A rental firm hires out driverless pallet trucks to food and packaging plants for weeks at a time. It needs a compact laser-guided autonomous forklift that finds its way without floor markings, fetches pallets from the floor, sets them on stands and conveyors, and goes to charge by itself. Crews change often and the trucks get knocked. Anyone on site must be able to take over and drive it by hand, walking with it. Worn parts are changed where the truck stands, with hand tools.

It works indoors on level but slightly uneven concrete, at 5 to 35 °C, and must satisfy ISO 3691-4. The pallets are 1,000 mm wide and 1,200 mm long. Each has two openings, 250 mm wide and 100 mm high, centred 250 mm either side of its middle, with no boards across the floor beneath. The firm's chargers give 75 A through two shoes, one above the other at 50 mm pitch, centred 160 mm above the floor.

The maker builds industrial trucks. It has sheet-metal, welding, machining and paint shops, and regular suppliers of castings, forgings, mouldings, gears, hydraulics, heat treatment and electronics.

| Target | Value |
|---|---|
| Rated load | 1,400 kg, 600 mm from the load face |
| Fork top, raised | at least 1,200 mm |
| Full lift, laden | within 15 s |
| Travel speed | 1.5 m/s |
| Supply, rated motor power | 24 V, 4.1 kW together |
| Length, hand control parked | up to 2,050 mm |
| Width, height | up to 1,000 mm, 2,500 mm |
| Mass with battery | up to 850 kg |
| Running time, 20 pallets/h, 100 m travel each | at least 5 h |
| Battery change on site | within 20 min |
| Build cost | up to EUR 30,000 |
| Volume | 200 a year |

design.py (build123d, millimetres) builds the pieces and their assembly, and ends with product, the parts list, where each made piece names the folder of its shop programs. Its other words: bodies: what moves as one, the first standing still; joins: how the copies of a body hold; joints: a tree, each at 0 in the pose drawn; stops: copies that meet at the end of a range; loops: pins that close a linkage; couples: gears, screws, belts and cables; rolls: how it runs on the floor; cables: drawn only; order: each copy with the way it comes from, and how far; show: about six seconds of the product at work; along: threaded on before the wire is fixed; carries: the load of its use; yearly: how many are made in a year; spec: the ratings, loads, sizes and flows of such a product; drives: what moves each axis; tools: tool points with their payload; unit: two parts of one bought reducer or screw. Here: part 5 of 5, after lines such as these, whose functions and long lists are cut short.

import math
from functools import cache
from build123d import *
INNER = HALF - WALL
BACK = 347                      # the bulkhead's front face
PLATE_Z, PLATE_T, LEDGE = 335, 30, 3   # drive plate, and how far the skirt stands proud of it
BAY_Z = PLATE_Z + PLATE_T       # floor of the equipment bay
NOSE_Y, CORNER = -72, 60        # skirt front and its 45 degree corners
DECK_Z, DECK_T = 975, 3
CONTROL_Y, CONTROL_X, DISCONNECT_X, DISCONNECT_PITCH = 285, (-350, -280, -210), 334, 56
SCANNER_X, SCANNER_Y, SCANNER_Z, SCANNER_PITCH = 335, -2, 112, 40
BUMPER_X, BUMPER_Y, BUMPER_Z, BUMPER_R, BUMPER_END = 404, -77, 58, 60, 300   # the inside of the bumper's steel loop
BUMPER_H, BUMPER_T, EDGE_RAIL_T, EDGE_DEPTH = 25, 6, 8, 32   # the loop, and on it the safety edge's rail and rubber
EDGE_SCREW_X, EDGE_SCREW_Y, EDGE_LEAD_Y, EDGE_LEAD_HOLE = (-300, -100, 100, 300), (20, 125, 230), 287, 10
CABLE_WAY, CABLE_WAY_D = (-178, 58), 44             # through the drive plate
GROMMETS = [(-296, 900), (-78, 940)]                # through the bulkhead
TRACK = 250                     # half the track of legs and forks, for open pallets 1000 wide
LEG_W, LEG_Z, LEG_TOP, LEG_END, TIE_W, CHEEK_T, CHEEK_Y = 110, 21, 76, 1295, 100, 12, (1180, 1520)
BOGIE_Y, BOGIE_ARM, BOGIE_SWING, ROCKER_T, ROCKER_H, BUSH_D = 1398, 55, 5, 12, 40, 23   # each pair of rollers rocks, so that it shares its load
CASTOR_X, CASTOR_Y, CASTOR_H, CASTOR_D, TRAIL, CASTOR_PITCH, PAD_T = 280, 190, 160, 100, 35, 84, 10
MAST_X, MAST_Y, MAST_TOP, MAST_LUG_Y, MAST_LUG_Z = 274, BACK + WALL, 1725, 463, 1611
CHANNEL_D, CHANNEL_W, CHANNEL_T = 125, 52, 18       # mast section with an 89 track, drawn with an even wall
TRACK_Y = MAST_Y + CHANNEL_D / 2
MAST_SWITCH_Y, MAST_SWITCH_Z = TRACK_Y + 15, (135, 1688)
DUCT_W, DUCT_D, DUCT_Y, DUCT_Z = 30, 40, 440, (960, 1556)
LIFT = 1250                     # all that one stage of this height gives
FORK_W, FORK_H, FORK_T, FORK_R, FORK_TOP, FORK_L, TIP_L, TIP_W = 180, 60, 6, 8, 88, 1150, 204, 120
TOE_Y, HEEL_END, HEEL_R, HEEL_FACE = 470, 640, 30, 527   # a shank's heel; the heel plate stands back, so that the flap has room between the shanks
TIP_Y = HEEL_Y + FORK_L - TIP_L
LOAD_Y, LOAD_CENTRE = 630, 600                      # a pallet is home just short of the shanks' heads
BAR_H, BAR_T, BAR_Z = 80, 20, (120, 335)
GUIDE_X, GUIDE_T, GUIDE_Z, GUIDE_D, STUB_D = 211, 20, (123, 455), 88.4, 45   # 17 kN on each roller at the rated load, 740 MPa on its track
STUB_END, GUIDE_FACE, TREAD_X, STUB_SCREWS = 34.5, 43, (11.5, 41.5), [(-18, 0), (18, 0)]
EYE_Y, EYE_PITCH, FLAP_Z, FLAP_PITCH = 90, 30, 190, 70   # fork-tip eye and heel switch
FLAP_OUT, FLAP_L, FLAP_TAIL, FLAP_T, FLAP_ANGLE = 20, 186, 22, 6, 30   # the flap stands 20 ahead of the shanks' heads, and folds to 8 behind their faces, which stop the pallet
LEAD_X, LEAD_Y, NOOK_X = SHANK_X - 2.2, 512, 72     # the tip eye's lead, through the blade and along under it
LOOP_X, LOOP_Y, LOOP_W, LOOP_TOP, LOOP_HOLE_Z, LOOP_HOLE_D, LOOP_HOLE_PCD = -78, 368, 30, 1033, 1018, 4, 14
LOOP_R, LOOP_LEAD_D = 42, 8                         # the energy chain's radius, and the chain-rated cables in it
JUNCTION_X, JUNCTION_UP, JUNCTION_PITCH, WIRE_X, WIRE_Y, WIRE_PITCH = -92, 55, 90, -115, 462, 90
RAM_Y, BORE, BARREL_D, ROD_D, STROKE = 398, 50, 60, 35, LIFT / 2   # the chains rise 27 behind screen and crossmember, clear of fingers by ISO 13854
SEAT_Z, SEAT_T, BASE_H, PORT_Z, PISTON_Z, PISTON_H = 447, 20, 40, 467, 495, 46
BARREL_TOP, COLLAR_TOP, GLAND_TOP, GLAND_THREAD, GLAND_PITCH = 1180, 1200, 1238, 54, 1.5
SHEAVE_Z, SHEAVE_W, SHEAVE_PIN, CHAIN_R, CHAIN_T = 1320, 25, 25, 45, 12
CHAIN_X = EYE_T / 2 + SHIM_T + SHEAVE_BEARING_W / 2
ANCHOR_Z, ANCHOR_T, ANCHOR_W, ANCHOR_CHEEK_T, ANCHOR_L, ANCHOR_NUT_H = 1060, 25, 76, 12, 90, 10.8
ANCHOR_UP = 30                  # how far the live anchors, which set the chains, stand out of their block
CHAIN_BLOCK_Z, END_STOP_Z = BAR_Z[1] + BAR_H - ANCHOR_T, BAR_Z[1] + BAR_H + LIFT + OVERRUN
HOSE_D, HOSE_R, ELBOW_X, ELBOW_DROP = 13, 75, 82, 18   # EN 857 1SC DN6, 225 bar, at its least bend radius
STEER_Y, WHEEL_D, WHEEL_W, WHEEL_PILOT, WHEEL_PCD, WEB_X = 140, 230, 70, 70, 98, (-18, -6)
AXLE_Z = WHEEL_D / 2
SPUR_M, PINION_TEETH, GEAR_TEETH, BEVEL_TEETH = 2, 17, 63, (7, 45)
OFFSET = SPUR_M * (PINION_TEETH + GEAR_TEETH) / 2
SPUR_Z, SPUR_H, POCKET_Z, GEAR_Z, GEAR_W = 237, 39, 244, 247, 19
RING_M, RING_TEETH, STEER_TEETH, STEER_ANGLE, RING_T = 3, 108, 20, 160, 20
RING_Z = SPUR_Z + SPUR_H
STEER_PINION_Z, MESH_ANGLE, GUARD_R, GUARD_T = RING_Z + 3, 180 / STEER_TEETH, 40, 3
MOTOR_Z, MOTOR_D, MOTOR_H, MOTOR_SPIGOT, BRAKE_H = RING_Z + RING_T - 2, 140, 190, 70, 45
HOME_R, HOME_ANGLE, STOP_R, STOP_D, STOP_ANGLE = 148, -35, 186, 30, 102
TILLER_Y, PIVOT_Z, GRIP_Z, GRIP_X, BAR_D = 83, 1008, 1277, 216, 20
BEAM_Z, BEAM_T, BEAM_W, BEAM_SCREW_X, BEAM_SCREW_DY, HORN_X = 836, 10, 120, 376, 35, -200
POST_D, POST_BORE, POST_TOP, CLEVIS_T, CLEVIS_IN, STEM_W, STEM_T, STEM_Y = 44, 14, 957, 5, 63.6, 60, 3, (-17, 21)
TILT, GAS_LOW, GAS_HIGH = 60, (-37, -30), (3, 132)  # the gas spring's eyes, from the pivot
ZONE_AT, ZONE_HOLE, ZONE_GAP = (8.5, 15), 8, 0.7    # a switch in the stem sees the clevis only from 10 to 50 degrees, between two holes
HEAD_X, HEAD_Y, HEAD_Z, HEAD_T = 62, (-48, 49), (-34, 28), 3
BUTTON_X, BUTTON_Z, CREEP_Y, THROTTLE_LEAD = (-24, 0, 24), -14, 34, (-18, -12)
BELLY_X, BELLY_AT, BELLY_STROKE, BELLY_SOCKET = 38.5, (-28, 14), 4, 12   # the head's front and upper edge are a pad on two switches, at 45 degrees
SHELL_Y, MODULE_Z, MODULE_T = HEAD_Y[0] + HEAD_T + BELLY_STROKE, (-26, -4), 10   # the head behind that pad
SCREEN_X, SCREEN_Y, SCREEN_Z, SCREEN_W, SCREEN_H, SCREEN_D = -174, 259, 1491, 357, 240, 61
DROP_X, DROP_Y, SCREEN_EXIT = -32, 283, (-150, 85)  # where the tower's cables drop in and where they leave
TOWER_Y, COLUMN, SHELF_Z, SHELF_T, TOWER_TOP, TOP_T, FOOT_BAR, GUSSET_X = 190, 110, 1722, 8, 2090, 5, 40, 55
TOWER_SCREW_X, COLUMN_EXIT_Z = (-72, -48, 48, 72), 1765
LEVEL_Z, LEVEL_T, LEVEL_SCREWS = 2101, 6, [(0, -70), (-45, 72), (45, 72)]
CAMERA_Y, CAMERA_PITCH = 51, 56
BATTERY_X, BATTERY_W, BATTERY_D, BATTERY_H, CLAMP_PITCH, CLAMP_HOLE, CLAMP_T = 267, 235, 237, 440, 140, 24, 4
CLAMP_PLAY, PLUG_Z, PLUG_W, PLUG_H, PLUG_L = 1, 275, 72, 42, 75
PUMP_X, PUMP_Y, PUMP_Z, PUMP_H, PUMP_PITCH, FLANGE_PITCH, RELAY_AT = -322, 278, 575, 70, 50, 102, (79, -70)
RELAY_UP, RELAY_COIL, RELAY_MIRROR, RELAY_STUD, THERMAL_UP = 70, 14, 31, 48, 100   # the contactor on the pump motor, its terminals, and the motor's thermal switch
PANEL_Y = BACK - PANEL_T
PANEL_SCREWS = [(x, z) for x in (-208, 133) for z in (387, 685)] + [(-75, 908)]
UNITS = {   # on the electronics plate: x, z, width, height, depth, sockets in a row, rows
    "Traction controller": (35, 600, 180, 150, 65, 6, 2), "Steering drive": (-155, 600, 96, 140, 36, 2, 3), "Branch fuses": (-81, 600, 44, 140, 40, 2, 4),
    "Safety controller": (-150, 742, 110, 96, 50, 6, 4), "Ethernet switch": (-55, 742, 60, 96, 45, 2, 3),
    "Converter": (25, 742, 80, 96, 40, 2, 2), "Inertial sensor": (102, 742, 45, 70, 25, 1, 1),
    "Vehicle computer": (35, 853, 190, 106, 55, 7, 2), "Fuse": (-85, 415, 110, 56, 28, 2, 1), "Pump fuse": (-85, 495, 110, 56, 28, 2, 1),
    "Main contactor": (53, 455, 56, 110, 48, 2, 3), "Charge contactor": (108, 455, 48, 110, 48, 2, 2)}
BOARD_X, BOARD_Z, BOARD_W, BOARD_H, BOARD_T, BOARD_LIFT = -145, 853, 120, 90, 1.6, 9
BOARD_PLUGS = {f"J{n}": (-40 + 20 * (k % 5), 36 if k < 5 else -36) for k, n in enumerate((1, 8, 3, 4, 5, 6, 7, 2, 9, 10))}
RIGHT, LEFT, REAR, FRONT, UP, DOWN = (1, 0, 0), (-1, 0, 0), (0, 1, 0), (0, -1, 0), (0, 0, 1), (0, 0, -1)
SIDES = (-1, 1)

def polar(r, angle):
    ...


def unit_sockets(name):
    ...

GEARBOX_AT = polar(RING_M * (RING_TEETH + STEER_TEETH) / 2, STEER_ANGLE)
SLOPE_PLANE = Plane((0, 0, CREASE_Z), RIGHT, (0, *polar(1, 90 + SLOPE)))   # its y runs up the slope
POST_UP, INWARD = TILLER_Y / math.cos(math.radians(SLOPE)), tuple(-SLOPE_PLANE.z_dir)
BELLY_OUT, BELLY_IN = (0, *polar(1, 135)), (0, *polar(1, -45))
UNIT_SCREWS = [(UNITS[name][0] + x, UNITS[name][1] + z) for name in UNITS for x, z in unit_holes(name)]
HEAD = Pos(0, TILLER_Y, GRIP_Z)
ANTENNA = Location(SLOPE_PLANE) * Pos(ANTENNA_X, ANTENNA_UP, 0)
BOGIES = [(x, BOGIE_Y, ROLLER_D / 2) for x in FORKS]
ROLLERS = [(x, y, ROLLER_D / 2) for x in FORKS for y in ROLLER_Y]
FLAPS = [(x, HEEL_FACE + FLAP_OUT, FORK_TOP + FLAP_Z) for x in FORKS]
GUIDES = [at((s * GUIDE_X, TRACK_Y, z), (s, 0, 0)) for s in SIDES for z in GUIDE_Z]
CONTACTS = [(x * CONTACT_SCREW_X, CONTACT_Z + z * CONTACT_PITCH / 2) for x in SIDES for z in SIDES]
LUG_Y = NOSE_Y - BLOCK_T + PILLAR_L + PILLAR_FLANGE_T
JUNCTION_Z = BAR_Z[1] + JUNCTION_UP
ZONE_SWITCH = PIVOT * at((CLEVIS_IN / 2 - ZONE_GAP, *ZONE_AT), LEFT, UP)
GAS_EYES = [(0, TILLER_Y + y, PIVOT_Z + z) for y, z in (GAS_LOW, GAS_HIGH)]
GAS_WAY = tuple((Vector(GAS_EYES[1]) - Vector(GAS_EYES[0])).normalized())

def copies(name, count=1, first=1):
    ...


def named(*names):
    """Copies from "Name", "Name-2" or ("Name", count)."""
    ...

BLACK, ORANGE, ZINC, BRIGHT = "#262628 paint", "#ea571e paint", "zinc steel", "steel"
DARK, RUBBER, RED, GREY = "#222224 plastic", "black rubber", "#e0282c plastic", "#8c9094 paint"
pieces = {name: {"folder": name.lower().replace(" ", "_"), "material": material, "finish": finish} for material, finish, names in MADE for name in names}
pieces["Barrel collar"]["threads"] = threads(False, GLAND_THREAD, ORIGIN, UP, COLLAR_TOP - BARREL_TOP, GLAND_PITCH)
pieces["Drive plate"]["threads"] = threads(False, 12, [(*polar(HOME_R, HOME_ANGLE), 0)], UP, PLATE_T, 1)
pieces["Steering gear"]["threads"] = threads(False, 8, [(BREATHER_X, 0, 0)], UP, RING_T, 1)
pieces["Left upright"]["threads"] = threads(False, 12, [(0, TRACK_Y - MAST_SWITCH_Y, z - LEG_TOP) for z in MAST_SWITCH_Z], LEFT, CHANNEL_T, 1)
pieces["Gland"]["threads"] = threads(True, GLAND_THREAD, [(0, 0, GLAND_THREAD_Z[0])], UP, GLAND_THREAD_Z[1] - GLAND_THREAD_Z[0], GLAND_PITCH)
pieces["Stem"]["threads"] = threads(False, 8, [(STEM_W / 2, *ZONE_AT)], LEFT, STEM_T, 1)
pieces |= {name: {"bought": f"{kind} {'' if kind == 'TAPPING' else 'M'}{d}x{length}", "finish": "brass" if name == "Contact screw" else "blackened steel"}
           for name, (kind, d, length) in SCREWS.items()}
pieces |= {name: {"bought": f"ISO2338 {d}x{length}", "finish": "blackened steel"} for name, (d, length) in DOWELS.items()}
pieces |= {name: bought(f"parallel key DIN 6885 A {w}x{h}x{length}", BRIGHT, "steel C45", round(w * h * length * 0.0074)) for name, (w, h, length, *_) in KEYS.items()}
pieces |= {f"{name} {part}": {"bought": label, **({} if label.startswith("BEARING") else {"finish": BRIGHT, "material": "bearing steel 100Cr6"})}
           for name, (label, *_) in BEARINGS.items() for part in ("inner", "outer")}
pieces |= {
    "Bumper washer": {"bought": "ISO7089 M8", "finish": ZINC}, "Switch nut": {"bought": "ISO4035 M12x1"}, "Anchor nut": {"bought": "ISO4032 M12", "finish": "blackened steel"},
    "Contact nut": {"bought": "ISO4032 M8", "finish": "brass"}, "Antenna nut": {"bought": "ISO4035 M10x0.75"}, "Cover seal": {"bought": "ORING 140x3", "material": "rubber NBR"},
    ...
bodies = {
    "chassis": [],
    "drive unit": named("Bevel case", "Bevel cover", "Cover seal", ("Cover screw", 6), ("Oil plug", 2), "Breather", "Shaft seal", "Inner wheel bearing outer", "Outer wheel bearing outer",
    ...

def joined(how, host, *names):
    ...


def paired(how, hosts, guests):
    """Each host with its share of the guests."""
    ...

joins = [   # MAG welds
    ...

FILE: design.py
    *joined("press", "Traction rotor", "Brake disc"),
    *joined("press", "Piston", "Ram pin-1"), *joined("press", "Ram cap", "Ram pin-2"), *joined("press", "Ram eye", "Sheave pin"), *joined("press", "Gland", "Wiper"),
    *paired("press", ("Sheave", 2), ("Sheave bearing outer", 2)),
    *joined("press", "Drive plate", ("Cover pin", 2)), *joined("press", "Post housing", ("Post bearing outer", 2), ("Turn pin", 2, 2)),
    *joined("press", "Tiller post", "Post bearing inner-2", "Turn pin"), *joined("press", "Clevis", "Pivot pin", "Lower eye pin", "Cable bush"),
    *joined("press", "Stem", ("Pivot bush", 2), "Tilt pin", "Upper eye pin"), *joined("press", "Grip bar", ("Grip", 2)),
    *joined("press", "Bevel cover", "Cover seal"),   # stretched into its groove
    *joined("press", "Battery", "Battery plug"),   # by the grip of its contacts
    *joined("glue", "Head front", "Tiller module"), *joined("glue", "Belly pad", ("Belly plunger", 2))]


def joint(name, kind, on, moves, point, axis, span=None, **more):
    return {"name": name, "type": kind, "on": on, "moves": moves, "at": list(point), "axis": list(axis), **({"range": span} if span else {}), **more}

joints = [
    joint("steering", "hinge", "chassis", "drive unit", (0, STEER_Y, MOTOR_Z + 20), UP, [-90, 90]),
    joint("traction", "hinge", "drive unit", "drive wheel", (0, STEER_Y, AXLE_Z), RIGHT),
    joint("countershaft", "hinge", "drive unit", "countershaft", (OFFSET, STEER_Y, SPUR_Z - 18), UP),
    joint("rotor", "hinge", "drive unit", "rotor", (0, STEER_Y, MOTOR_Z + 10), UP),
    joint("steering pinion", "hinge", "chassis", "steering pinion", (GEARBOX_AT[0], STEER_Y + GEARBOX_AT[1], PLATE_Z), UP),
    joint("ram", "slide", "chassis", "ram", (0, RAM_Y, COLLAR_TOP), UP, [0, STROKE]),
    joint("lift", "slide", "chassis", "carriage", (0, TRACK_Y, GUIDE_Z[0]), UP, [0, LIFT]),
    joint("tiller swivel", "hinge", "chassis", "tiller post", (0, TILLER_Y, BEAM_Z + 30), UP, [-90, 90]),
    joint("tiller tilt", "hinge", "tiller post", "tiller", (0, TILLER_Y, PIVOT_Z), RIGHT, [0, TILT], holds_by="hand"),
    joint("belly pad", "slide", "tiller", "belly pad", (HEAD * Pos(0, *BELLY_AT)).position, BELLY_IN, [0, BELLY_STROKE], holds_by="hand"),
    joint("gas spring eye", "hinge", "tiller post", "gas rod", GAS_EYES[0], RIGHT),
    joint("gas spring", "slide", "gas rod", "gas cylinder", GAS_EYES[0], GAS_WAY, [-44, 0]),
    *[joint(f"sheave {k}", "hinge", "ram", f"sheave {k}", (s * CHAIN_X, RAM_Y, SHEAVE_Z), RIGHT) for k, s in enumerate(SIDES, 1)],
    *[joint(f"guide roller {k}", "hinge", "carriage", f"guide roller {k}", (place * Pos(0, 0, sum(TREAD_X) / 2)).position, RIGHT) for k, place in enumerate(GUIDES, 1)],
    *[joint(f"heel flap {k}", "hinge", "carriage", f"heel flap {k}", p, RIGHT, [-FLAP_ANGLE, 0], holds_by="load") for k, p in enumerate(FLAPS, 1)],
    *[joint(f"bogie {k}", "hinge", "chassis", f"bogie {k}", p, RIGHT, [-BOGIE_SWING, BOGIE_SWING], holds_by="load") for k, p in enumerate(BOGIES, 1)],
    *[joint(f"load roller {k}", "hinge", f"bogie {(k + 1) // 2}", f"load roller {k}", p, RIGHT) for k, p in enumerate(ROLLERS, 1)],
    *[joint(f"castor {k}", "hinge", "chassis", f"castor {k}", (s * CASTOR_X, CASTOR_Y, CASTOR_H - 14), UP) for k, s in enumerate(SIDES, 1)],
    *[joint(f"castor wheel {k}", "hinge", f"castor {k}", f"castor wheel {k}", (s * CASTOR_X, CASTOR_Y + TRAIL, CASTOR_D / 2), RIGHT) for k, s in enumerate(SIDES, 1)]]


def lead(d, finish, *corners, radius=None):
    """A cable through corners (x, y, z), bent at 3.6 d or that radius. A corner (x, y, z, body) and those after it lie on that body."""
    points, owners = [Vector(*c[:3]) for c in corners], []
    for c in corners:
        owners.append(c[3] if len(c) > 3 else owners[-1] if owners else "chassis")
    ways = [(b - a).normalized() for a, b in zip(points, points[1:])]
    through = [(owners[0], points[0], ways[0])]
    for owner, point, a, b in zip(owners[1:], points[1:], ways, ways[1:]):
        back = (radius or 3.6 * d) * math.tan(math.radians(a.get_angle(b)) / 2)
        through += [(owner, point - a * back, a), (owner, point + b * back, b)]
    through.append((owners[-1], points[-1], ways[-1]))
    kept = [t for t, before in zip(through, [None] + through) if not before or (t[1] - before[1]).dot(t[2]) > 0.5]
    return {"d": d, "finish": finish, "through": [[owner, [round(v, 1) for v in p], [round(v, 3) for v in way]] for owner, p, way in kept]}


def into(name, k, y=250):
    """The last two corners of a cable that runs at depth y and plugs into socket k of a unit."""
    x, z, _, _, depth, *_ = UNITS[name]
    u, v = unit_sockets(name)[k]
    return [(x + u, y, z + v), (x + u, PANEL_Y - depth - 8, z + v)]


def onto(plug, y=250):
    u, v = BOARD_PLUGS[plug]
    return [(BOARD_X + u, y, BOARD_Z + v), (BOARD_X + u, PANEL_Y - BOARD_LIFT - BOARD_T - 9, BOARD_Z + v)]


def out(corners):
    return corners[::-1]


def chain(x):
    """Leaf chain LH0844: from the anchor lug over a sheave to the carriage."""
    over = [["ram", [x, RAM_Y - u, SHEAVE_Z + v], [0, v / CHAIN_R, u / CHAIN_R]] for u, v in (polar(CHAIN_R, a) for a in range(0, 181, 45))]
    dead = ["chassis", [x, RAM_Y - CHAIN_R, ANCHOR_Z + ANCHOR_T + 30], list(UP)]
    live = ["carriage", [x, RAM_Y + CHAIN_R, CHAIN_BLOCK_Z + ANCHOR_T + ANCHOR_UP + 30], list(DOWN)]
    return {"d": CHAIN_T, "finish": "blackened steel", "through": [dead, *over, live]}


def down_the_duct(u, v, z):
    """From above the duct, down it and through the bulkhead."""
    x, y, (gx, gz) = u - MAST_X - DUCT_W / 2, DUCT_Y + v, GROMMETS[0]
    return [(x, y, z), (x, y, gz + v * 0.7), (gx + u, 250 + v, gz + v * 0.7)]


def through_screen(k):
    """Down from the tower, across the screen housing and into the duct."""
    x, y, z = DROP_X + 3 * k, DROP_Y + 2 * k, SCREEN_Z + SCREEN_EXIT[1] + 4 * k
    side = SCREEN_X + SCREEN_EXIT[0] - 4
    return [(x, y, COLUMN_EXIT_Z + 3 * k), (x, y, z), (side, y, z), (side, 375, z), *down_the_duct(-6, 9 * k, z + 4)]


def fork_leads(x, k):
    """To the heel switch and the tip eye of one fork; the second runs along the shank, then past the load rollers in the nook under the blade's bend."""
    side, start, flap = (1 if x > 0 else -1), JUNCTION_X + 20 * k, FORK_TOP + FLAP_Z
    drop = lambda dx, z, to: [(start + dx, 474, JUNCTION_Z - 20, "carriage"), (start + dx, 474, z), (start + dx + side * 30, 497, z), (to, 497, z)]
    beside, nook, under = x + side * LEAD_X, x + side * NOOK_X, FORK_TOP - FORK_T - 2.3
    return [lead(4, RUBBER, *drop(side * 6, BAR_Z[1] - 10, x), (x, 497, flap), (x, HEEL_FACE, flap)),
            lead(4, RUBBER, *drop(-side * 6, BAR_Z[1] - 22, beside), (beside, 497, flap), (beside, LEAD_Y, BAR_Z[0] + BAR_H + 15), (beside, LEAD_Y, under),
                 (beside, HEEL_END + 15, under), (nook, HEEL_END + 70, under), (nook, TIP_Y + 30, under), (x, TIP_Y + 52, under - 6), (x, TIP_Y + EYE_Y - 12, under - 6))]


def way_up(u, v, low, high):
    """Through the drive plate's grommet, u and v off its middle."""
    return [(CABLE_WAY[0] + u, CABLE_WAY[1] + v, z) for z in (low, high)]


def scanner_plug(s):
    return [(s * (SCANNER_X - d), SCANNER_Y + d, SCANNER_Z + 24) for d in (28.3, 56)]


def from_edge(x, z):
    """From the safety edge's left end, in under the side panel, up it and forward past the castor."""
    return [(-BUMPER_X - BUMPER_T, EDGE_LEAD_Y, BUMPER_Z), (x, EDGE_LEAD_Y, BUMPER_Z), (x, EDGE_LEAD_Y, z), (x, 100, z)]


def to_relay(up):
    """To a small terminal of the pump's contactor."""
    return [(-230, 150, RELAY_Z + up), (PUMP_PLUS[0], 150, RELAY_Z + up), (PUMP_PLUS[0], PUMP_PLUS[1] + 3, RELAY_Z + up)]


def behind_skirt(x, z):
    """From the right-hand side, round the drive unit's sweep."""
    return [(x, NOSE_Y + 16, z), (CABLE_WAY[0] + 20, NOSE_Y + 16, z)]


def from_plug(dx, y):
    """Up from the battery's plug, and back over the battery."""
    return [(BATTERY_X + dx, PLUG_Y, PLUG_TOP), (BATTERY_X + dx, PLUG_Y, OVER_BATTERY), (BATTERY_X + dx, y, OVER_BATTERY)]


def to_encoder(side):
    """A slack loop down to the motor's encoder."""
    return [(55 * side, 190, 690), (45 * side, STEER_Y - 62, 690), (8 * side, STEER_Y - 62, ENCODER_Z, "drive unit"), (8 * side, STEER_Y - 36, ENCODER_Z)]


def from_below(k, u, v, *corners):
    """To a socket of the safety controller."""
    socket = into("Safety controller", k, 240)
    return lead(5, RUBBER, *corners, *way_up(u, v, corners[-1][2], socket[0][2]), *socket)


def in_head(d, x, *corners):
    """About the grip bar; it runs forward at x and turns into the tiller module's side."""
    z = corners[-1][2]
    ends = [(x, SHELL_Y + 9, z), (math.copysign(28, x), SHELL_Y + 9, z)]
    return lead(d, RUBBER, *[(u, TILLER_Y + v, GRIP_Z + w, "tiller") for u, v, w in [*corners, *ends]])


POWER, RETURN_LEAD, PHASE, SAFE = "#c22 rubber", RUBBER, "#e07818 rubber", "#e8c21a rubber"
PLUG_Y, PLUG_TOP, OVER_BATTERY = BACK - BATTERY_D - PLUG_L + 20, BAY_Z + PLUG_Z + PLUG_H / 2, BAY_Z + BATTERY_H + 16
STUD_Z, MOTOR_TOP, ENCODER_Z = DECK_Z - 55, MOTOR_Z + MOTOR_H, MOTOR_Z + MOTOR_H + BRAKE_H + 13
KEY_Z, ELBOW_Z, MODULE_Y = DECK_Z - 42, PUMP_Z + PUMP_H / 2 - ELBOW_DROP, TILLER_Y + SHELL_Y + HEAD_T + MODULE_T
RELAY_Z, THERMAL_Z, PANEL_LEAD_Y = PUMP_Z + PUMP_H + RELAY_UP, PUMP_Z + PUMP_H + THERMAL_UP, SCREEN_Y + 37
PUMP_PLUS = [PUMP_X + polar(*RELAY_AT)[0], PUMP_Y + polar(*RELAY_AT)[1] - 32, RELAY_Z + RELAY_STUD]
LUG_END = [(x - 28, LUG_Y + 5.7, z) for x, z in CONTACTS[:2]]
HOME_AT = (polar(HOME_R, HOME_ANGLE)[0], STEER_Y + polar(HOME_R, HOME_ANGLE)[1], RING_Z + RING_T + 84)
SERVO_AT = (GEARBOX_AT[0], STEER_Y + GEARBOX_AT[1])
MAST_PLUG_X, BUTTON_END = CHANNEL_T - MAST_X - 82.5, HEAD_Y[1] - 18

# Rails. Battery, 24 V 210 Ah, 300 A and 600 A for 30 s: plug, 400 A disconnect, 300 A fuse and 400 A main contactor, on 70 mm2. From the contactor, each on its own
#   cable: traction controller (1.5 kW, 200 A peak) on 35 mm2, pump contactor (2.2 kW, 130 A) through its 150 A fuse on 35 mm2, steering drive (400 W, 60 A peak) through its
#   40 A fuse on 2 x 6 mm2. Together they take 230 A at rated power and 390 A at their peaks. The minus cables meet on the traction controller's stud. No rail touches the chassis.
# Charge, 75 A: strips, charge contactor, 100 A branch fuse, main fuse, on 25 mm2; the plus strip is dead until the truck has docked. The battery tells the computer
#   its charge by CAN. A flat battery wakes and charges through its own socket, with the key off.
# Control, 24 V 9 A: 15 A branch fuse, key switch, output board; with the key off nothing draws current. The board switches horn, lamp and charge contactor, and, between
#   two contacts of the safety controller, pump contactor and lowering valve. It feeds the traction controller's key input, and on along the CAN lead the steering drive's
#   logic: both stay awake, and the traction controller precharges their link before the main contactor closes.
# Logic, isolated 24 V 6 A: the converter feeds the computer, safety controller and PoE switch; that feeds lidar, camera and screen.
# Brake: from the traction controller's brake output through two contacts of the safety controller, one in each wire.
# Traction motor and one output of the encoder: traction controller. Steering motor, its encoder and the home switch: steering drive. Both drives: CAN from the computer.
# Heel switches, tiller encoder, inertial sensor, antenna and the lowering valve's set point: computer. Throttles and buttons: tiller module, by CAN through the safety controller.
# Safety controller: stop button, key, scanners, safety edge, fork-tip eyes, mast switches, belly and tiller switches (hard-wired through the module), and the encoders
#   of travel, steering and height. From these it picks the scanner fields and holds the speed: 1.5 m/s at most, 0.3 m/s forks first or with the forks above 300 (a stop in 55),
#   and 0.1 m/s (a stop in 11) where the scanners cannot see: in docking, in pivoting, and for the first 250 from rest. The belly switches allow travel away from the operator only.
# The safety edge trips after 4, stays tripped however far it is pressed, and gives 16 more under 400 N. A cut or shorted lead no longer reads 8.2 kOhm, and stops the truck.
# A protective stop takes both drives' torque and opens both sides of the brake's, the pump's and the valve's coils, which it reads back. The safety controller also drops the
#   main contactor, whose coil and mirror contact it has to itself: for the stop button, if the pump contactor's mirror contact has not closed within 50 ms, and if the forks
#   rise unbidden. The pump motor's thermal switch stops the lift. The computer stays on.
cables = [
    chain(-CHAIN_X), chain(CHAIN_X),
    lead(HOSE_D, RUBBER, (PUMP_X + ELBOW_X, PUMP_Y, ELBOW_Z), (PUMP_X + ELBOW_X, PUMP_Y, PORT_Z), (-35, PUMP_Y, PORT_Z), radius=HOSE_R),   # pressure hose
    lead(1.2, BRIGHT, (WIRE_X, WIRE_Y, LEG_TOP + 86), (WIRE_X, WIRE_Y, JUNCTION_Z - 20, "carriage")),   # draw wire
    # battery and drives
    lead(14, POWER, *from_plug(18, 185), (DISCONNECT_X + 18, 195, STUD_Z), (DISCONNECT_X + 18, CONTROL_Y - 32, STUD_Z)),
    lead(14, POWER, (DISCONNECT_X - 18, CONTROL_Y - 32, STUD_Z), (DISCONNECT_X - 18, 200, STUD_Z), (140, 200, STUD_Z), (140, 252, 415), *into("Fuse", 1, 252)),
    lead(14, POWER, *out(into("Fuse", 0, 232)), *into("Main contactor", 0, 232)),
    lead(14, RETURN_LEAD, *from_plug(-18, 172), (118, 172, OVER_BATTERY), (118, 200, 640), *into("Traction controller", 9, 212)),
    lead(5, RUBBER, *from_plug(0, 188), (120, 190, 845), *into("Vehicle computer", 13, 245)),
    lead(10, POWER, *out(into("Main contactor", 1, 228)), *into("Traction controller", 7, 228)),
    lead(10, POWER, *out(into("Main contactor", 3, 232)), *into("Pump fuse", 1, 232)),
    lead(10, POWER, *out(into("Pump fuse", 0, 215)), (-112, 215, PUMP_PLUS[2]), (-120, 128, PUMP_PLUS[2]), (PUMP_PLUS[0], 128, PUMP_PLUS[2]), PUMP_PLUS),
    lead(10, RETURN_LEAD, *out(into("Traction controller", 10, 226)), (95, 205, 790), (-120, 150, 790), (PUMP_X - 24, 150, PUMP_Z + PUMP_H + 130), (PUMP_X - 24, PUMP_Y - 69, PUMP_Z + PUMP_H + 130)),
    *[lead(9, PHASE, *out(into("Traction controller", k, 215)), (x, 195, 745), (x, STEER_Y - 73, 745), (x, STEER_Y - 73, MOTOR_TOP + 10, "drive unit")) for k, x in enumerate((-22, 0, 22))],
    lead(6, RUBBER, *out(into("Traction controller", 3, 235)), *to_encoder(1)), lead(6, SAFE, *out(into("Safety controller", 22, 245)), *to_encoder(-1)),
    # both wires of the brake's coil pass through the safety controller
    lead(5, SAFE, *out(into("Traction controller", 4, 245)), *into("Safety controller", 17, 245)),
    lead(5, SAFE, *out(into("Safety controller", 23, 258)), (-70, 190, 675), (-28, STEER_Y - 42, 675), (-28, STEER_Y - 42, MOTOR_TOP + BRAKE_H, "drive unit")),
    # charge and branch fuses
    lead(9, POWER, LUG_END[1], (CABLE_WAY[0] - 8, *LUG_END[1][1:]), *way_up(-8, -6, LUG_END[1][2], 477), (-120, 105, 477), (-95, 222, 477), *into("Charge contactor", 0, 222)),
    lead(9, RETURN_LEAD, LUG_END[0], (CABLE_WAY[0] + 3, *LUG_END[0][1:]), *way_up(3, -10, LUG_END[0][2], 556), (-110, 100, 556), *into("Branch fuses", 7, 235)),
    lead(9, POWER, *out(into("Charge contactor", 1, 246)), (40, 252, 530), *into("Branch fuses", 6, 252)),
    lead(9, POWER, *out(into("Fuse", 0, 256)), *into("Branch fuses", 5, 256)),
    lead(8, POWER, *out(into("Main contactor", 2, 246)), (-40, 240, 515), *into("Branch fuses", 4, 240)),
    lead(9, RETURN_LEAD, *out(into("Traction controller", 11, 232)), (70, 240, 600), (-30, 246, 600), *into("Branch fuses", 1, 246)),
    lead(8, RUBBER, *out(into("Branch fuses", 3, 260)), *into("Steering drive", 3, 260)),
    lead(4, POWER, *out(into("Branch fuses", 0, 272)), (-100, 272, 690), (-225, 262, 690), (-225, 262, 880), (CONTROL_X[2] - 5, CONTROL_Y, 905), (CONTROL_X[2] - 5, CONTROL_Y, KEY_Z)),
    lead(4, POWER, (CONTROL_X[2] + 5, CONTROL_Y, KEY_Z), (CONTROL_X[2] + 5, CONTROL_Y, BOARD_Z + 36), *onto("J1", CONTROL_Y)),
    lead(4, RETURN_LEAD, *out(into("Branch fuses", 2, 266)), (-92, 262, 800), *onto("J1", 262)),
    lead(4, RUBBER, *out(onto("J9", 250)), (-70, 236, 690), *into("Traction controller", 8, 246)),
    # steering, bus and safety
    lead(8, PHASE, *out(into("Steering drive", 0, 262)), (-179, 262, 700), (*SERVO_AT, 700), (*SERVO_AT, BAY_Z + 237)),
    lead(5, SAFE, (SERVO_AT[0] - 18, SERVO_AT[1], BAY_Z + 227), (SERVO_AT[0] - 18, SERVO_AT[1], 690), *into("Safety controller", 18, 245)),
    lead(4, RUBBER, (HOME_AT[0], HOME_AT[1] + 5.9, HOME_AT[2]), (HOME_AT[0], 262, HOME_AT[2] + 10), (-140, 262, HOME_AT[2] + 10), (-150, 262, 510), *into("Steering drive", 4, 270)),
    lead(5, RUBBER, *out(into("Vehicle computer", 11, 240)), (-60, 240, 690), *into("Steering drive", 2, 252)),
    lead(5, RUBBER, *out(into("Steering drive", 5, 245)), *into("Traction controller", 6, 245)),
    lead(5, SAFE, *out(into("Safety controller", 20, 256)), *into("Steering drive", 1, 256)),
    lead(5, SAFE, *out(into("Safety controller", 21, 235)), *into("Traction controller", 5, 235)),
    lead(5, SAFE, *out(into("Safety controller", 2, 262)), *onto("J2", 262)),
    lead(5, RUBBER, *out(into("Safety controller", 4)), *into("Vehicle computer", 8)),
    lead(6, RUBBER, *out(onto("J3")), *into("Vehicle computer", 7)),
    lead(5, RUBBER, *out(onto("J8", 256)), *into("Converter", 2, 256)),
    lead(5, RUBBER, *out(into("Converter", 1)), *into("Vehicle computer", 10)),
    lead(5, RUBBER, *out(into("Converter", 0, 262)), *into("Safety controller", 10, 262)),
    lead(5, RUBBER, *out(into("Converter", 3, 256)), *into("Ethernet switch", 3, 256)),
    lead(5, "#2a8c4a rubber", *out(into("Ethernet switch", 1)), *into("Vehicle computer", 9)),
    lead(4, RUBBER, *out(into("Inertial sensor", 0)), *into("Vehicle computer", 6)),
    # the output board's loads, and the deck
    lead(5, SAFE, *out(into("Safety controller", 16, 254)), (-55, 254, 690), (-55, 254, 433), *into("Main contactor", 4, 254)),
    lead(4, RUBBER, *out(onto("J10", 248)), (-78, 248, 700), (-48, 248, 440), *into("Charge contactor", 2, 248)),
    lead(4, RUBBER, *out(onto("J7", 235)), *to_relay(RELAY_COIL)),
    lead(4, SAFE, *out(into("Safety controller", 19, 252)), *to_relay(RELAY_MIRROR)),
    lead(4, SAFE, *out(into("Safety controller", 14, 225)), (-215, 140, THERMAL_Z), (PUMP_X - 24, 140, THERMAL_Z), (PUMP_X - 24, PUMP_Y - 69, THERMAL_Z)),
    lead(4, RUBBER, *out(onto("J6", 240)), (-235, 130, 660), (PUMP_X - 28, 130, PUMP_Z + PUMP_H / 2), (PUMP_X - 28, PUMP_Y - 122, PUMP_Z + PUMP_H / 2)),
    lead(4, RUBBER, *out(into("Vehicle computer", 12, 228)), (-120, 185, 815), (-235, 115, 700), (PUMP_X - 28, 130, 700), (PUMP_X - 28, PUMP_Y - 92, 700), (PUMP_X - 28, PUMP_Y - 92, PUMP_Z + PUMP_H / 2 + 50)),
    lead(4, RUBBER, *out(onto("J5", 225)), (HORN_X, 175, BEAM_Z - 24), (HORN_X, TILLER_Y + 42, BEAM_Z - 24)),
    lead(4, RUBBER, (CONTROL_X[1], CONTROL_Y, KEY_Z), (CONTROL_X[1], CONTROL_Y, 870), *onto("J4", 270)),
    lead(5, SAFE, (CONTROL_X[0], CONTROL_Y, KEY_Z), (CONTROL_X[0], CONTROL_Y, 855), (-235, 255, 855), *into("Safety controller", 0, 255)),
    lead(5, RUBBER, (CONTROL_X[2], CONTROL_Y - 5, KEY_Z), (CONTROL_X[2], CONTROL_Y - 5, 870), *into("Safety controller", 1, 255)),
    # scanners and safety edge
    from_below(12, -10, 5, *scanner_plug(-1)), from_below(13, -3, 10, *from_edge(14 - INNER, 230)),
    from_below(15, 11, 0, *scanner_plug(1), (215, 50, SCANNER_Z + 24), *behind_skirt(215, 156)),
    # tower, screen and mast
    lead(5, RUBBER, (0, TOWER_Y, LEVEL_Z + LEVEL_T), (0, TOWER_Y, 1950), (DROP_X - 3, TOWER_Y, COLUMN_EXIT_Z - 3), *through_screen(-1), *into("Ethernet switch", 0, 241)),
    lead(5, RUBBER, (20, CAMERA_Y + 33, TOWER_TOP - 22), (20, TOWER_Y - 20, TOWER_TOP - 22), (DROP_X + 3, TOWER_Y + 10, COLUMN_EXIT_Z + 3), *through_screen(1), *into("Ethernet switch", 2, 259)),
    lead(5, RUBBER, (SCREEN_X - 110, PANEL_LEAD_Y, SCREEN_Z + 20), (SCREEN_X + SCREEN_EXIT[0] + 5, PANEL_LEAD_Y, SCREEN_Z + 20),
         (SCREEN_X + SCREEN_EXIT[0] + 5, PANEL_LEAD_Y, SCREEN_Z + SCREEN_EXIT[1]),
         (SCREEN_X + SCREEN_EXIT[0] + 5, 375, SCREEN_Z + SCREEN_EXIT[1]), *down_the_duct(0, 0, SCREEN_Z + SCREEN_EXIT[1] + 4), *into("Ethernet switch", 4)),
    lead(4, RUBBER, (MAST_PLUG_X, MAST_SWITCH_Y - 5.9, MAST_SWITCH_Z[1]), (MAST_PLUG_X, 400, MAST_SWITCH_Z[1]), (-300, 395, 1640), *down_the_duct(6, -8, 1590), *into("Safety controller", 6, 242)),
    lead(4, RUBBER, (MAST_PLUG_X, MAST_SWITCH_Y, MAST_SWITCH_Z[0] + 5.9), (MAST_PLUG_X, MAST_SWITCH_Y, 200), (-291, 400, 400), (-291, 400, GROMMETS[0][1] + 7),
         (-291, 256, GROMMETS[0][1] + 7), *into("Safety controller", 7, 256)),
    lead(4, RUBBER, (WIRE_X, MAST_Y + TIE_W / 2 - 9, LEG_TOP + 86), (WIRE_X, MAST_Y + TIE_W / 2 - 9, 800), (LOOP_X, 385, 880), (LOOP_X, 385, GROMMETS[1][1] - 10), (LOOP_X, 256, GROMMETS[1][1] - 10),
         *into("Safety controller", 8, 256)),
    *[lead(LOOP_LEAD_D, RUBBER, *out(into(unit, k, 235)), (x, 235, GROMMETS[1][1] - 7), (x, LOOP_Y, GROMMETS[1][1] - 7), (x, LOOP_Y, 1035), (x, 374, 1226, "ram"), (x, 460, 1226),
           (x, 460, JUNCTION_Z + 20, "carriage"), radius=LOOP_R) for unit, k, x in (("Safety controller", 9, LOOP_X - 5.2), ("Vehicle computer", 1, LOOP_X + 5.2))],
    *fork_leads(-TRACK, -0.5), *fork_leads(TRACK, 1),
    # antenna and tiller
    lead(3, RUBBER, tuple((ANTENNA * Pos(0, 0, -14)).position), tuple((ANTENNA * Pos(0, 0, -45)).position), *into("Vehicle computer", 2, 245)),
    lead(4, RUBBER, (0, TILLER_Y + 36, BEAM_Z - 13), (0, 180, BEAM_Z - 13), *into("Vehicle computer", 4, 240)),
    lead(5, RUBBER, *out(into("Safety controller", 3, 222)), (-30, 190, 805), (0, TILLER_Y - 2, 785), (0, TILLER_Y - 2, POST_TOP + 12, "tiller post"), (-4, TILLER_Y - 13, POST_TOP + 25),
         (-13, TILLER_Y - 11, PIVOT_Z + 30, "tiller"), (-13, TILLER_Y - 10, GRIP_Z - 13), (-13, MODULE_Y, GRIP_Z - 13)),
    lead(3, RUBBER, (*(ZONE_SWITCH * Pos(0, 0, 35)).position, "tiller"), (-20, TILLER_Y + ZONE_AT[0], PIVOT_Z + ZONE_AT[1]), (-20, TILLER_Y + 13, PIVOT_Z + 60), (-20, TILLER_Y + 13, GRIP_Z - 100),
         (-20, TILLER_Y - 10, GRIP_Z - 50), (-20, TILLER_Y - 10, GRIP_Z - 13), (-20, MODULE_Y, GRIP_Z - 13)),
    *[in_head(3, s * 42, (s * (HEAD_X + 1), *THROTTLE_LEAD), (s * 50, *THROTTLE_LEAD)) for s in SIDES],
    *[in_head(1.5, side, (x, BUTTON_END, z), (x, BUTTON_END - 6, z), (side, BUTTON_END - 6, z)) for x, side, z in zip(BUTTON_X, (-36, 36, 36), (BUTTON_Z - 2, BUTTON_Z - 5, BUTTON_Z - 2))],
    in_head(1.5, -36, (0, CREEP_Y, HEAD_Z[1] - 20), (0, CREEP_Y, 1), (-36, CREEP_Y, 1), (-36, 14, -20)),
    *[in_head(1.5, s * BELLY_X, (s * BELLY_X, -22.3, 0), (s * BELLY_X, -26, -7)) for s in SIDES]]


def put(way, travel, *names):
    """One step for each name given."""
    return [{"put": named(n), "from": list(way), "travel": travel} for n in names]


def together(way, travel, *names):
    return [{"put": named(*names), "from": list(way), "travel": travel}]


def start(*names):
    return [{"put": named(*names)}]


def group(name, *steps):
    return [{"group": name, "steps": [s for some in steps for s in some]}]


def fit(name, way, travel):
    return [{"put": ["@" + name], "from": list(way), "travel": travel}]


def steer(name, *moves):
    """Copies, or a group, that leave their place by several straight moves."""
    return [{"put": [name] if name[0] == "@" else named(name), "path": [list(move) for move in moves]}]


def bearing(name, k, way, travel):
    return together(way, travel, f"{name} outer-{k}", f"{name} inner-{k}")


def both(travel, name, first=1):
    """A left and a right copy, each from its own side."""
    return put(LEFT, travel, f"{name}-{first}") + put(RIGHT, travel, f"{name}-{first + 1}")


def anchor(k):
    return group(f"anchor {k}", start(f"Chain anchor-{k}"), put(DOWN, 100, f"Anchor nut-{2 * k - 1}"))


def each(steps_of, numbers):
    return [s for k in numbers for s in steps_of(k)]


SLOPE_OUT, KEY_WAY = tuple(SLOPE_PLANE.z_dir), (*polar(1, STEER_ANGLE + MESH_ANGLE), 0)
order = [
    # the chassis and mast are welded, then painted
    *start("Bulkhead"), *put(REAR, 60, ("Leg", 2)), *put(UP, 80, "Foot tie", ("Roller cheek", 4), ("Leg nose", 2)),
    *put(REAR, 130, "Left upright", "Right upright", "Cylinder post", "Cylinder seat"),
    *both(60, "Crossmember end"), *put(FRONT, 60, "Crossmember", "Screen bar"), *put(LEFT, 80, "Mast lug", "Cable duct"), *put(UP, 60, "Loop bracket"),
    *both(60, "Side panel"), *put(UP, 60, "Cover rail", "Deck rail"), *put(FRONT, 160, ("Beam ledge", 2), ("Slot baffle", 2)), *put(DOWN, 100, ("Bumper lug", 4)),
    *group("anchor bracket", start("Anchor lug"), both(30, "Anchor cheek")), *fit("anchor bracket", REAR, 130),
    *steer(("Plate bearer", 4), (0, 0, 40), (0, -400, 0)),
    # the drive plate is milled, gets its posts and its paint, and is bolted in
    *group("deck plate", start("Drive plate"), put(DOWN, 60, ("Castor post", 2), ("Castor pad", 2), ("Steering stop", 2), "Nip guard")),
    *steer("@deck plate", (0, 0, 180), (0, -430, 0)), *put(DOWN, 60, ("Bearer screw", 8)),
    *put(UP, 40, ("Cover pin", 2), "Plate grommet"), *put(REAR, 30, ("Grommet", 2), "Loop clamp"), *put(FRONT, 30, ("Loop screw", 2)),
    *group("electronics", start("Electronics plate"), put(FRONT, 30, *UNITS, ("Unit screw", len(UNIT_SCREWS)), ("Board spacer", 4), "Output board", ("Board screw", 4))),
    *fit("electronics", FRONT, 360), *put(FRONT, 30, ("Plate screw", len(PANEL_SCREWS))),
    *put(FRONT, 60, "Battery clamp-2", ("Clamp screw", 2, 5)),
    # the rockers, shimmed to their cheeks; load rollers and castors
    *each(lambda k: group(f"rocker {k}", start(f"Rocker-{k}"), put(RIGHT, 20, f"Rocker bush-{k}")) + fit(f"rocker {k}", UP, 80), range(1, 5)),
    *put(UP, 70, ("Roller shim", 4)), *both(140, "Rocker pin"), *put(UP, 40, ("Rocker screw", 4)),
    *each(lambda k: group(f"roller {k}", start(f"Load roller-{k}"), bearing("Roller bearing", 2 * k - 1, LEFT, 30), bearing("Roller bearing", 2 * k, RIGHT, 30))
          + fit(f"roller {k}", UP, 100) + put(UP, 70, ("Roller spacer", 2, 2 * k - 1)) + put(LEFT if k < 3 else RIGHT, 140, f"Roller axle-{k}"), range(1, 5)),
    *put(UP, 40, ("Axle screw", 8)),
    *each(lambda k: together(DOWN, 150, f"Castor plate-{k}", f"Castor fork-{k}", f"Castor wheel-{k}"), (1, 2)), *put(DOWN, 30, ("Castor screw", 8)),
    # the cylinder comes from behind, onto its seat and into the anchor lug
    *group("ram", start("Piston rod"), group("piston", start("Piston"), put(DOWN, 30, "Guide ring", "Piston seal")), fit("piston", DOWN, 50), put(FRONT, 60, "Ram pin-1")),
    *group("cylinder", start("Barrel"), put(DOWN, 30, "Cylinder base"), put(UP, 50, "Barrel collar"), fit("ram", UP, 730), put(UP, 120, "Gland", "Wiper")),
    *steer("@cylinder", (0, 0, 20), (0, 200, 0)), *put(REAR, 80, "Cylinder strap"), *both(30, "Strap screw"), *put(RIGHT, 40, "Seat screw"), *put(FRONT, 120, "Port seal", "Burst valve"),
    # the drive unit is built on the bench and raised into the drive plate
    *group("output", start("Wheel shaft"), bearing("Inner wheel bearing", 1, LEFT, 100), put(REAR, 20, "Crown key"), put(RIGHT, 60, "Crown wheel"), put(RIGHT, 30, "Outer wheel bearing inner")),
    *group("side cover", start("Bevel cover"), put(LEFT, 40, "Cover seal", "Outer shim", "Outer wheel bearing outer"), put(RIGHT, 20, "Oil plug-1")),
    *group("bevel pinion", start("Bevel pinion"), put(UP, 90, "Pinion shim"), bearing("Pinion bearing", 1, UP, 90), put(UP, 80, "Pinion spacer", "Cup spacer"), bearing("Pinion bearing", 2, UP, 60)),
    *group("motor", start("Traction stator", "Traction rotor"), together(UP, 80, "Brake", "Brake disc"), put(UP, 70, ("Brake screw", 3)), put(UP, 40, "Motor encoder", ("Encoder screw", 2)),
           put(RIGHT, 20, "Motor key"), put(DOWN, 40, "Motor pinion")),
    *group("drive unit", start("Bevel case"), put(RIGHT, 90, "Inner shim"), fit("output", RIGHT, 160), fit("side cover", RIGHT, 40), put(RIGHT, 40, ("Cover screw", 6)),
           fit("bevel pinion", UP, 100), put(UP, 30, "Case dowel-1"), put(UP, 60, "Spur case"), put(UP, 30, ("Case dowel", 2, 2)),
           steer("Gear key", (8, 0, 0), (0, 0, 50)), put(UP, 50, "Spur gear", "Gear nut", "Steering gear"), put(UP, 90, ("Case screw", 4), ("Lid screw", 4)),
           put(LEFT, 20, "Oil plug-2"), put(UP, 20, "Breather"), together(UP, 60, "Slewing ring inner", "Slewing ring outer"), put(UP, 70, ("Race screw", 8)),
           put(LEFT, 80, "Shaft seal"), put(REAR, 20, "Wheel key"), put(LEFT, 80, "Wheel hub", "Wheel washer", "Wheel screw", "Drive tyre", ("Rim screw", 6))),
    *fit("drive unit", DOWN, 600), *steer(("Slew screw", 8), (0, 0, 330), (0, -400, 0)),
    *steer("@motor", (0, 0, 140), (0, -400, 0)), *steer(("Motor screw", 4), (0, 0, 300), (0, -400, 0)),
    *group("steering motor", start("Steering gearbox", "Steering shaft", "Steering motor"), put(KEY_WAY, 20, "Steering key")),
    *fit("steering motor", UP, 110), *steer(("Gearbox screw", 4), (0, 0, 300), (0, -400, 0)),
    *put(DOWN, 60, "Steering pinion", "End washer", "Pinion screw"),
    *group("home switch", start("Proximity switch"), put(DOWN, 90, "Switch nut")), *fit("home switch", UP, 90),
    *each(lambda k: group(f"mast switch {k}", start(f"Proximity switch-{k}"), put(RIGHT, 50, f"Switch nut-{k}")) + fit(f"mast switch {k}", LEFT, 50), (2, 3)),
    # carriage, then the sheaves and the chains
    *put(UP, 40, "Wire encoder", ("Wire screw", 2)),
    *each(lambda k: group(f"fork {k}", start(f"Fork blade-{k}"), put(DOWN, 520, ("Fork shank", 2, 2 * k - 1)), put(UP, 460, f"Heel plate-{k}"),
                          put(REAR, 40, f"Fork tip-{k}"), put(DOWN, 70, ("Tip side", 2, 2 * k - 1))), (1, 2)),
    *group("carriage", start("Lower bar"), put(FRONT, 60, ("Guide plate", 2)), put(REAR, 40, "Upper bar"), put(FRONT, 60, "Chain block"), fit("fork 1", REAR, 60), fit("fork 2", REAR, 60),
           put(RIGHT, 720, "Fork shaft"), put(LEFT, 40, ("Guide stub", 2)), put(RIGHT, 40, ("Guide stub", 2, 3)),
           each(lambda k: together(LEFT if k < 3 else RIGHT, 40, f"Guide head-{k}", f"Guide roller-{k}"), range(1, 5)),
           put(LEFT, 30, ("Guide screw", 4)), put(RIGHT, 30, ("Guide screw", 4, 5)),
           put(FRONT, 40, "Junction box", ("Junction screw", 2)), each(lambda k: together(REAR, 60, f"Heel switch-{k}", f"Heel flap-{k}"), (1, 2)),
           put(REAR, 40, ("Flap screw", 4)), put(DOWN, 60, ("Tip eye", 2)), put(UP, 30, ("Eye screw", 4))),
    *fit("carriage", UP, 1720), *put(REAR, 50, ("Mast stop", 2), ("End screw", 4)),

    *group("ram head", start("Ram cap"), put(UP, 30, "Ram eye"), put(RIGHT, 80, "Sheave pin"), both(40, "Sheave spacer"),
           each(lambda k: group(f"sheave {k}", start(f"Sheave-{k}"), bearing("Sheave bearing", k, (RIGHT, LEFT)[k - 1], 40),
                                put((RIGHT, LEFT)[k - 1], 20, f"Snap ring-{2 * k - 1}"), put((LEFT, RIGHT)[k - 1], 20, f"Snap ring-{2 * k}"))
                + fit(f"sheave {k}", (LEFT, RIGHT)[k - 1], 40), (1, 2)), both(20, "Circlip")),
    *fit("ram head", UP, 40), *put(REAR, 60, "Ram pin-2"),
    *put(UP, 95, ("Chain anchor", 2)), *each(lambda k: steer(f"Anchor nut-{k}", (0, 0, -67 if k % 2 else -56), (0, -400, 0)), range(1, 5)),
    *each(lambda k: anchor(k) + steer(f"@anchor {k}", (0, 0, 180), (0, 300, 0)) + steer(f"Anchor nut-{2 * k}", (0, 0, -80), (0, 300, 0)), (3, 4)),
    *put(UP, 140, "Chain guard"), *both(20, "Guard screw"),
    # equipment bay, skirt and bumper
    *group("power pack", start("Valve block"), put(DOWN, 30, "Oil tank", ("Flange screw", 4)), together(UP, 30, "Pump motor", "Pump contactor"), put(UP, 200, ("Flange screw", 4, 5)),
           put(FRONT, 30, "Lowering valve")),
    *fit("power pack", FRONT, 360), *put(REAR, 30, ("Pump screw", 2)),
    *group("skirt", start("Skirt"), put(REAR, 60, ("Skirt lug", 2), ("Scanner shelf", 2), ("Bumper lug", 2, 5)), put(REAR, 100, ("Scanner", 2)), put(DOWN, 30, ("Scanner screw", 4)),
           put(FRONT, 30, "Contact block"), put(REAR, 30, ("Block screw", 4)), put(FRONT, 70, ("Contact strip", 2), ("Contact screw", 4)),
           put(REAR, 60, ("Contact pillar", 4), ("Cable lug", 2), ("Contact washer", 4), ("Contact nut", 4))),
    *fit("skirt", FRONT, 160), *put(UP, 50, ("Skirt screw", 4)),
    *group("bumper", start("Bumper loop"), put(UP, 40, ("Bumper tab", 6)), together(UP, 40, "Edge rail", "Safety edge"),
           put(REAR, 20, ("Edge screw", 4)), put(RIGHT, 20, ("Edge screw", 3, 5)), put(LEFT, 20, ("Edge screw", 3, 8))),
    *fit("bumper", DOWN, 80), *put(DOWN, 40, ("Bumper washer", 6), ("Bumper screw", 6)),
    # tiller post, deck and tiller
    *group("tiller post", start("Post housing"), bearing("Post bearing", 2, DOWN, 60), put(DOWN, 50, "Post spacer"), bearing("Post bearing", 1, DOWN, 30), put(UP, 30, ("Turn pin", 2, 2)),
           put(UP, 100, "Tiller post"), put(REAR, 30, "Turn pin-1"), put(DOWN, 50, "Circlip-3"), put(DOWN, 50, "Tiller beam"), put(UP, 30, ("Housing screw", 4)),
           put(DOWN, 40, "Tiller encoder", ("Sensor screw", 2), "Horn")),
    *fit("tiller post", UP, 180), *put(UP, 30, ("Beam screw", 4)),
    *steer("Deck", (0, 0, 5), (0, -400, 0)), *put(UP, 60, "Stop button", "Signal lamp", "Key switch"), *steer(("Control nut", 3), (0, 0, -60), (0, -400, 0)),
    *steer("Disconnect", (0, 0, -200), (0, -400, 0)), *put(UP, 40, ("Disconnect screw", 2), "Disconnect knob"),
    *group("infill", start("Cover infill"), put(SLOPE_OUT, 30, "Antenna"), put(INWARD, 20, "Antenna nut")), *fit("infill", UP, 80), *put(UP, 30, ("Deck screw", 6)),
    *put(UP, 40, "Clevis", ("Clevis screw", 3), "Cable bush"),
    *group("head", start("Head rear"), put(REAR, 30, ("Head button", 3)), put(FRONT, 60, ("Button nut", 3)), put(UP, 30, "Creep button"), put(DOWN, 22, "Button nut-4")),
    *group("head front", start("Head front"), each(lambda k: together(BELLY_OUT, 30, f"Belly switch-{k}", f"Belly plunger-{k}"), (1, 2)), put(BELLY_IN, 50, ("Belly nut", 2)),
           put(BELLY_OUT, 20, "Belly pad"), put(REAR, 60, "Tiller module")),
    *group("tiller", start("Stem"), put(FRONT, 30, "Stem front"), put(RIGHT, 260, "Grip bar"), both(20, "Pivot bush"), put(RIGHT, 40, "Tiller switch"), steer("Tiller nut", (-38, 0, 0), (0, -50, 0)),
           put(tuple(-Vector(GAS_WAY)), 180, ("Eye spacer", 2, 3)), together(tuple(-Vector(GAS_WAY)), 180, "Gas spring", "Gas spring rod"), put(RIGHT, 70, "Upper eye pin"), fit("head", REAR, 60),
           fit("head front", FRONT, 60), put(REAR, 70, ("Head screw", 4)), both(170, "Throttle"),
           put(REAR, 20, ("Throttle screw", 2)), both(140, "Grip")),
    *fit("tiller", UP, 90), *put(FRONT, 30, ("Eye spacer", 2)), *put(RIGHT, 90, "Pivot pin", "Tilt pin", "Lower eye pin"),
    # screen and tower
    *put(FRONT, 40, "Screen back", ("Back screw", 2), "Screen grommet", "Touch panel"), *put(REAR, 20, ("Panel screw", 4)),
    *group("screen housing", start("Screen housing"), put(UP, 20, "Drop grommet")), *fit("screen housing", FRONT, 80),
    *put(DOWN, 20, ("Screen screw", 2)), *put(UP, 20, ("Screen screw", 2, 3)),
    *group("lidar", start("Lidar", "Lidar window", "Lidar cap"), put(DOWN, 30, "Levelling plate", ("Lidar screw", 4))),
    *group("tower", start("Tower shelf"), put(DOWN, 50, "Tower bar", ("Tower gusset", 2)), put(UP, 30, "Tower column", "Tower top", ("Levelling spring", 3)), put(FRONT, 15, "Camera grommet"),
           put(REAR, 15, "Column grommet"), put(DOWN, 30, "Camera"), put(UP, 30, ("Camera screw", 2)), fit("lidar", UP, 30), put(DOWN, 30, ("Levelling screw", 3))),
    *fit("tower", FRONT, 60), *put(REAR, 40, ("Tower screw", 4)),
    # battery and cover come last, as they do in service
    *put(FRONT, 360, "Battery"), *put(FRONT, 120, "Battery clamp-1"), *put(UP, 30, ("Clamp screw", 2)), *put(FRONT, 30, ("Clamp screw", 2, 3)), *put(FRONT, 120, "Battery plug"),
    *steer("Cover", (0, 0, 10), (0, -400, 0)), *put(UP, 30, ("Deck screw", 4, 7))]

TRACTION_RATIO = GEAR_TEETH / PINION_TEETH * BEVEL_TEETH[1] / BEVEL_TEETH[0]
product = {
    "name": "Laser-guided autonomous pallet stacker",
    "yearly": 200,
    "pieces": pieces,
    "bodies": bodies,
    "joins": joins,
    "joints": joints,
    "stops": [{"joint": "ram", "at": 0, "between": ["Piston-1", "Cylinder base-1"]}, {"joint": "ram", "at": STROKE, "between": ["Piston-1", "Gland-1"]},
              {"joint": "tiller tilt", "at": 0, "between": ["Tilt pin-1", "Clevis-1"]}, {"joint": "tiller tilt", "at": TILT, "between": ["Tilt pin-1", "Clevis-1"]},
              {"joint": "tiller swivel", "at": 90, "between": ["Turn pin-1", "Turn pin-2"]}, {"joint": "tiller swivel", "at": -90, "between": ["Turn pin-1", "Turn pin-3"]},
              {"joint": "belly pad", "at": 0, "between": ["Belly plunger-1", "Belly switch-1"]}, {"joint": "belly pad", "at": BELLY_STROKE, "between": ["Belly pad-1", "Head front-1"]},
              *[{"joint": f"heel flap {k}", "at": end, "between": [f"Heel flap-{k}", f"Heel switch-{k}"]} for k in (1, 2) for end in (-FLAP_ANGLE, 0)],
              *[{"joint": f"bogie {k}", "at": s * BOGIE_SWING, "between": [f"Roller axle-{2 * k}", f"Roller cheek-{2 * k}"]} for k in (1, 2) for s in SIDES]],
    "loops": [{"between": ["gas cylinder", "tiller"], "at": list(GAS_EYES[1]), "axis": list(RIGHT)}],
    "couples": [
        {"follows": "countershaft", "drive": "traction", "ratio": -BEVEL_TEETH[1] / BEVEL_TEETH[0], "between": ["Bevel pinion-1", "Crown wheel-1"], "unit": True},
        {"follows": "rotor", "drive": "countershaft", "ratio": -GEAR_TEETH / PINION_TEETH, "between": ["Motor pinion-1", "Spur gear-1"]},
        {"follows": "steering pinion", "drive": "steering", "ratio": -RING_TEETH / STEER_TEETH, "between": ["Steering pinion-1", "Steering gear-1"]},
        {"follows": "lift", "drive": "ram", "ratio": LIFT / STROKE, "cable": True}],   # two leaf chains
    "drives": [
        {"joint": "traction", "by": ["Traction stator-1", "Traction rotor-1"], "rated": round(4.8 * TRACTION_RATIO * 0.92), "peak": 300, "speed": 750, "brake": True},
        {"joint": "steering", "by": ["Steering gearbox-1", "Steering shaft-1"], "rated": 230, "peak": 460, "speed": 80},
        {"joint": "ram", "by": ["Barrel-1", "Piston rod-1"], "rated": 34500, "peak": 36300, "speed": 51,   # 185 bar and 6 l/min on the 50 bore
         "brake": True}],   # the check valve and the shut lowering valve hold it
    "tools": [{"on": "Fork blade-1", "at": [0, LOAD_Y + LOAD_CENTRE, FORK_TOP], "payload_kg": 1400}],
    "rolls": {"along": list(FRONT), "driven_by": "traction",
              "wheels": [["traction", "Drive tyre-1"], *[[f"load roller {k}", f"Load roller-{k}"] for k in range(1, 5)], *[[f"castor wheel {k}", f"Castor wheel-{k}"] for k in (1, 2)]]},
    "carries": [{"on": copies("Fork blade", 2), "newtons": 13700}],
    "cables": cables,
    "order": order,
    "show": [{"move": {"steering": 60}, "seconds": 0.8}, {"move": {"steering": 0}, "seconds": 0.7}, {"move": {"traction": -360}, "seconds": 1.3},
             {"move": {"ram": STROKE}, "seconds": 1.8}, {"move": {"traction": 0, "ram": 100}, "seconds": 1.5}, {"move": {"ram": 0, "tiller tilt": 45}, "seconds": 0.8},
             {"move": {"tiller tilt": 0}, "seconds": 0.5}],
    "spec": {"size": [900, 1840, 2240], "grams": 680000,
             "volts": 24, "watts": 4100, "loads": [{"in": "Barrel-1", "bar": 185}],
             "flows": [{"of": "oil", "bar": 185, "in": [-30, PUMP_Y, PORT_Z], "out": [0, RAM_Y, PISTON_Z - 8], "bore": 6}],   # from the hose to the piston
             "work": [{"drive": "ram", "by": "fluid", "out": "lift", "travel": LIFT, "newtons": 13700, "rated": 34500}]}}
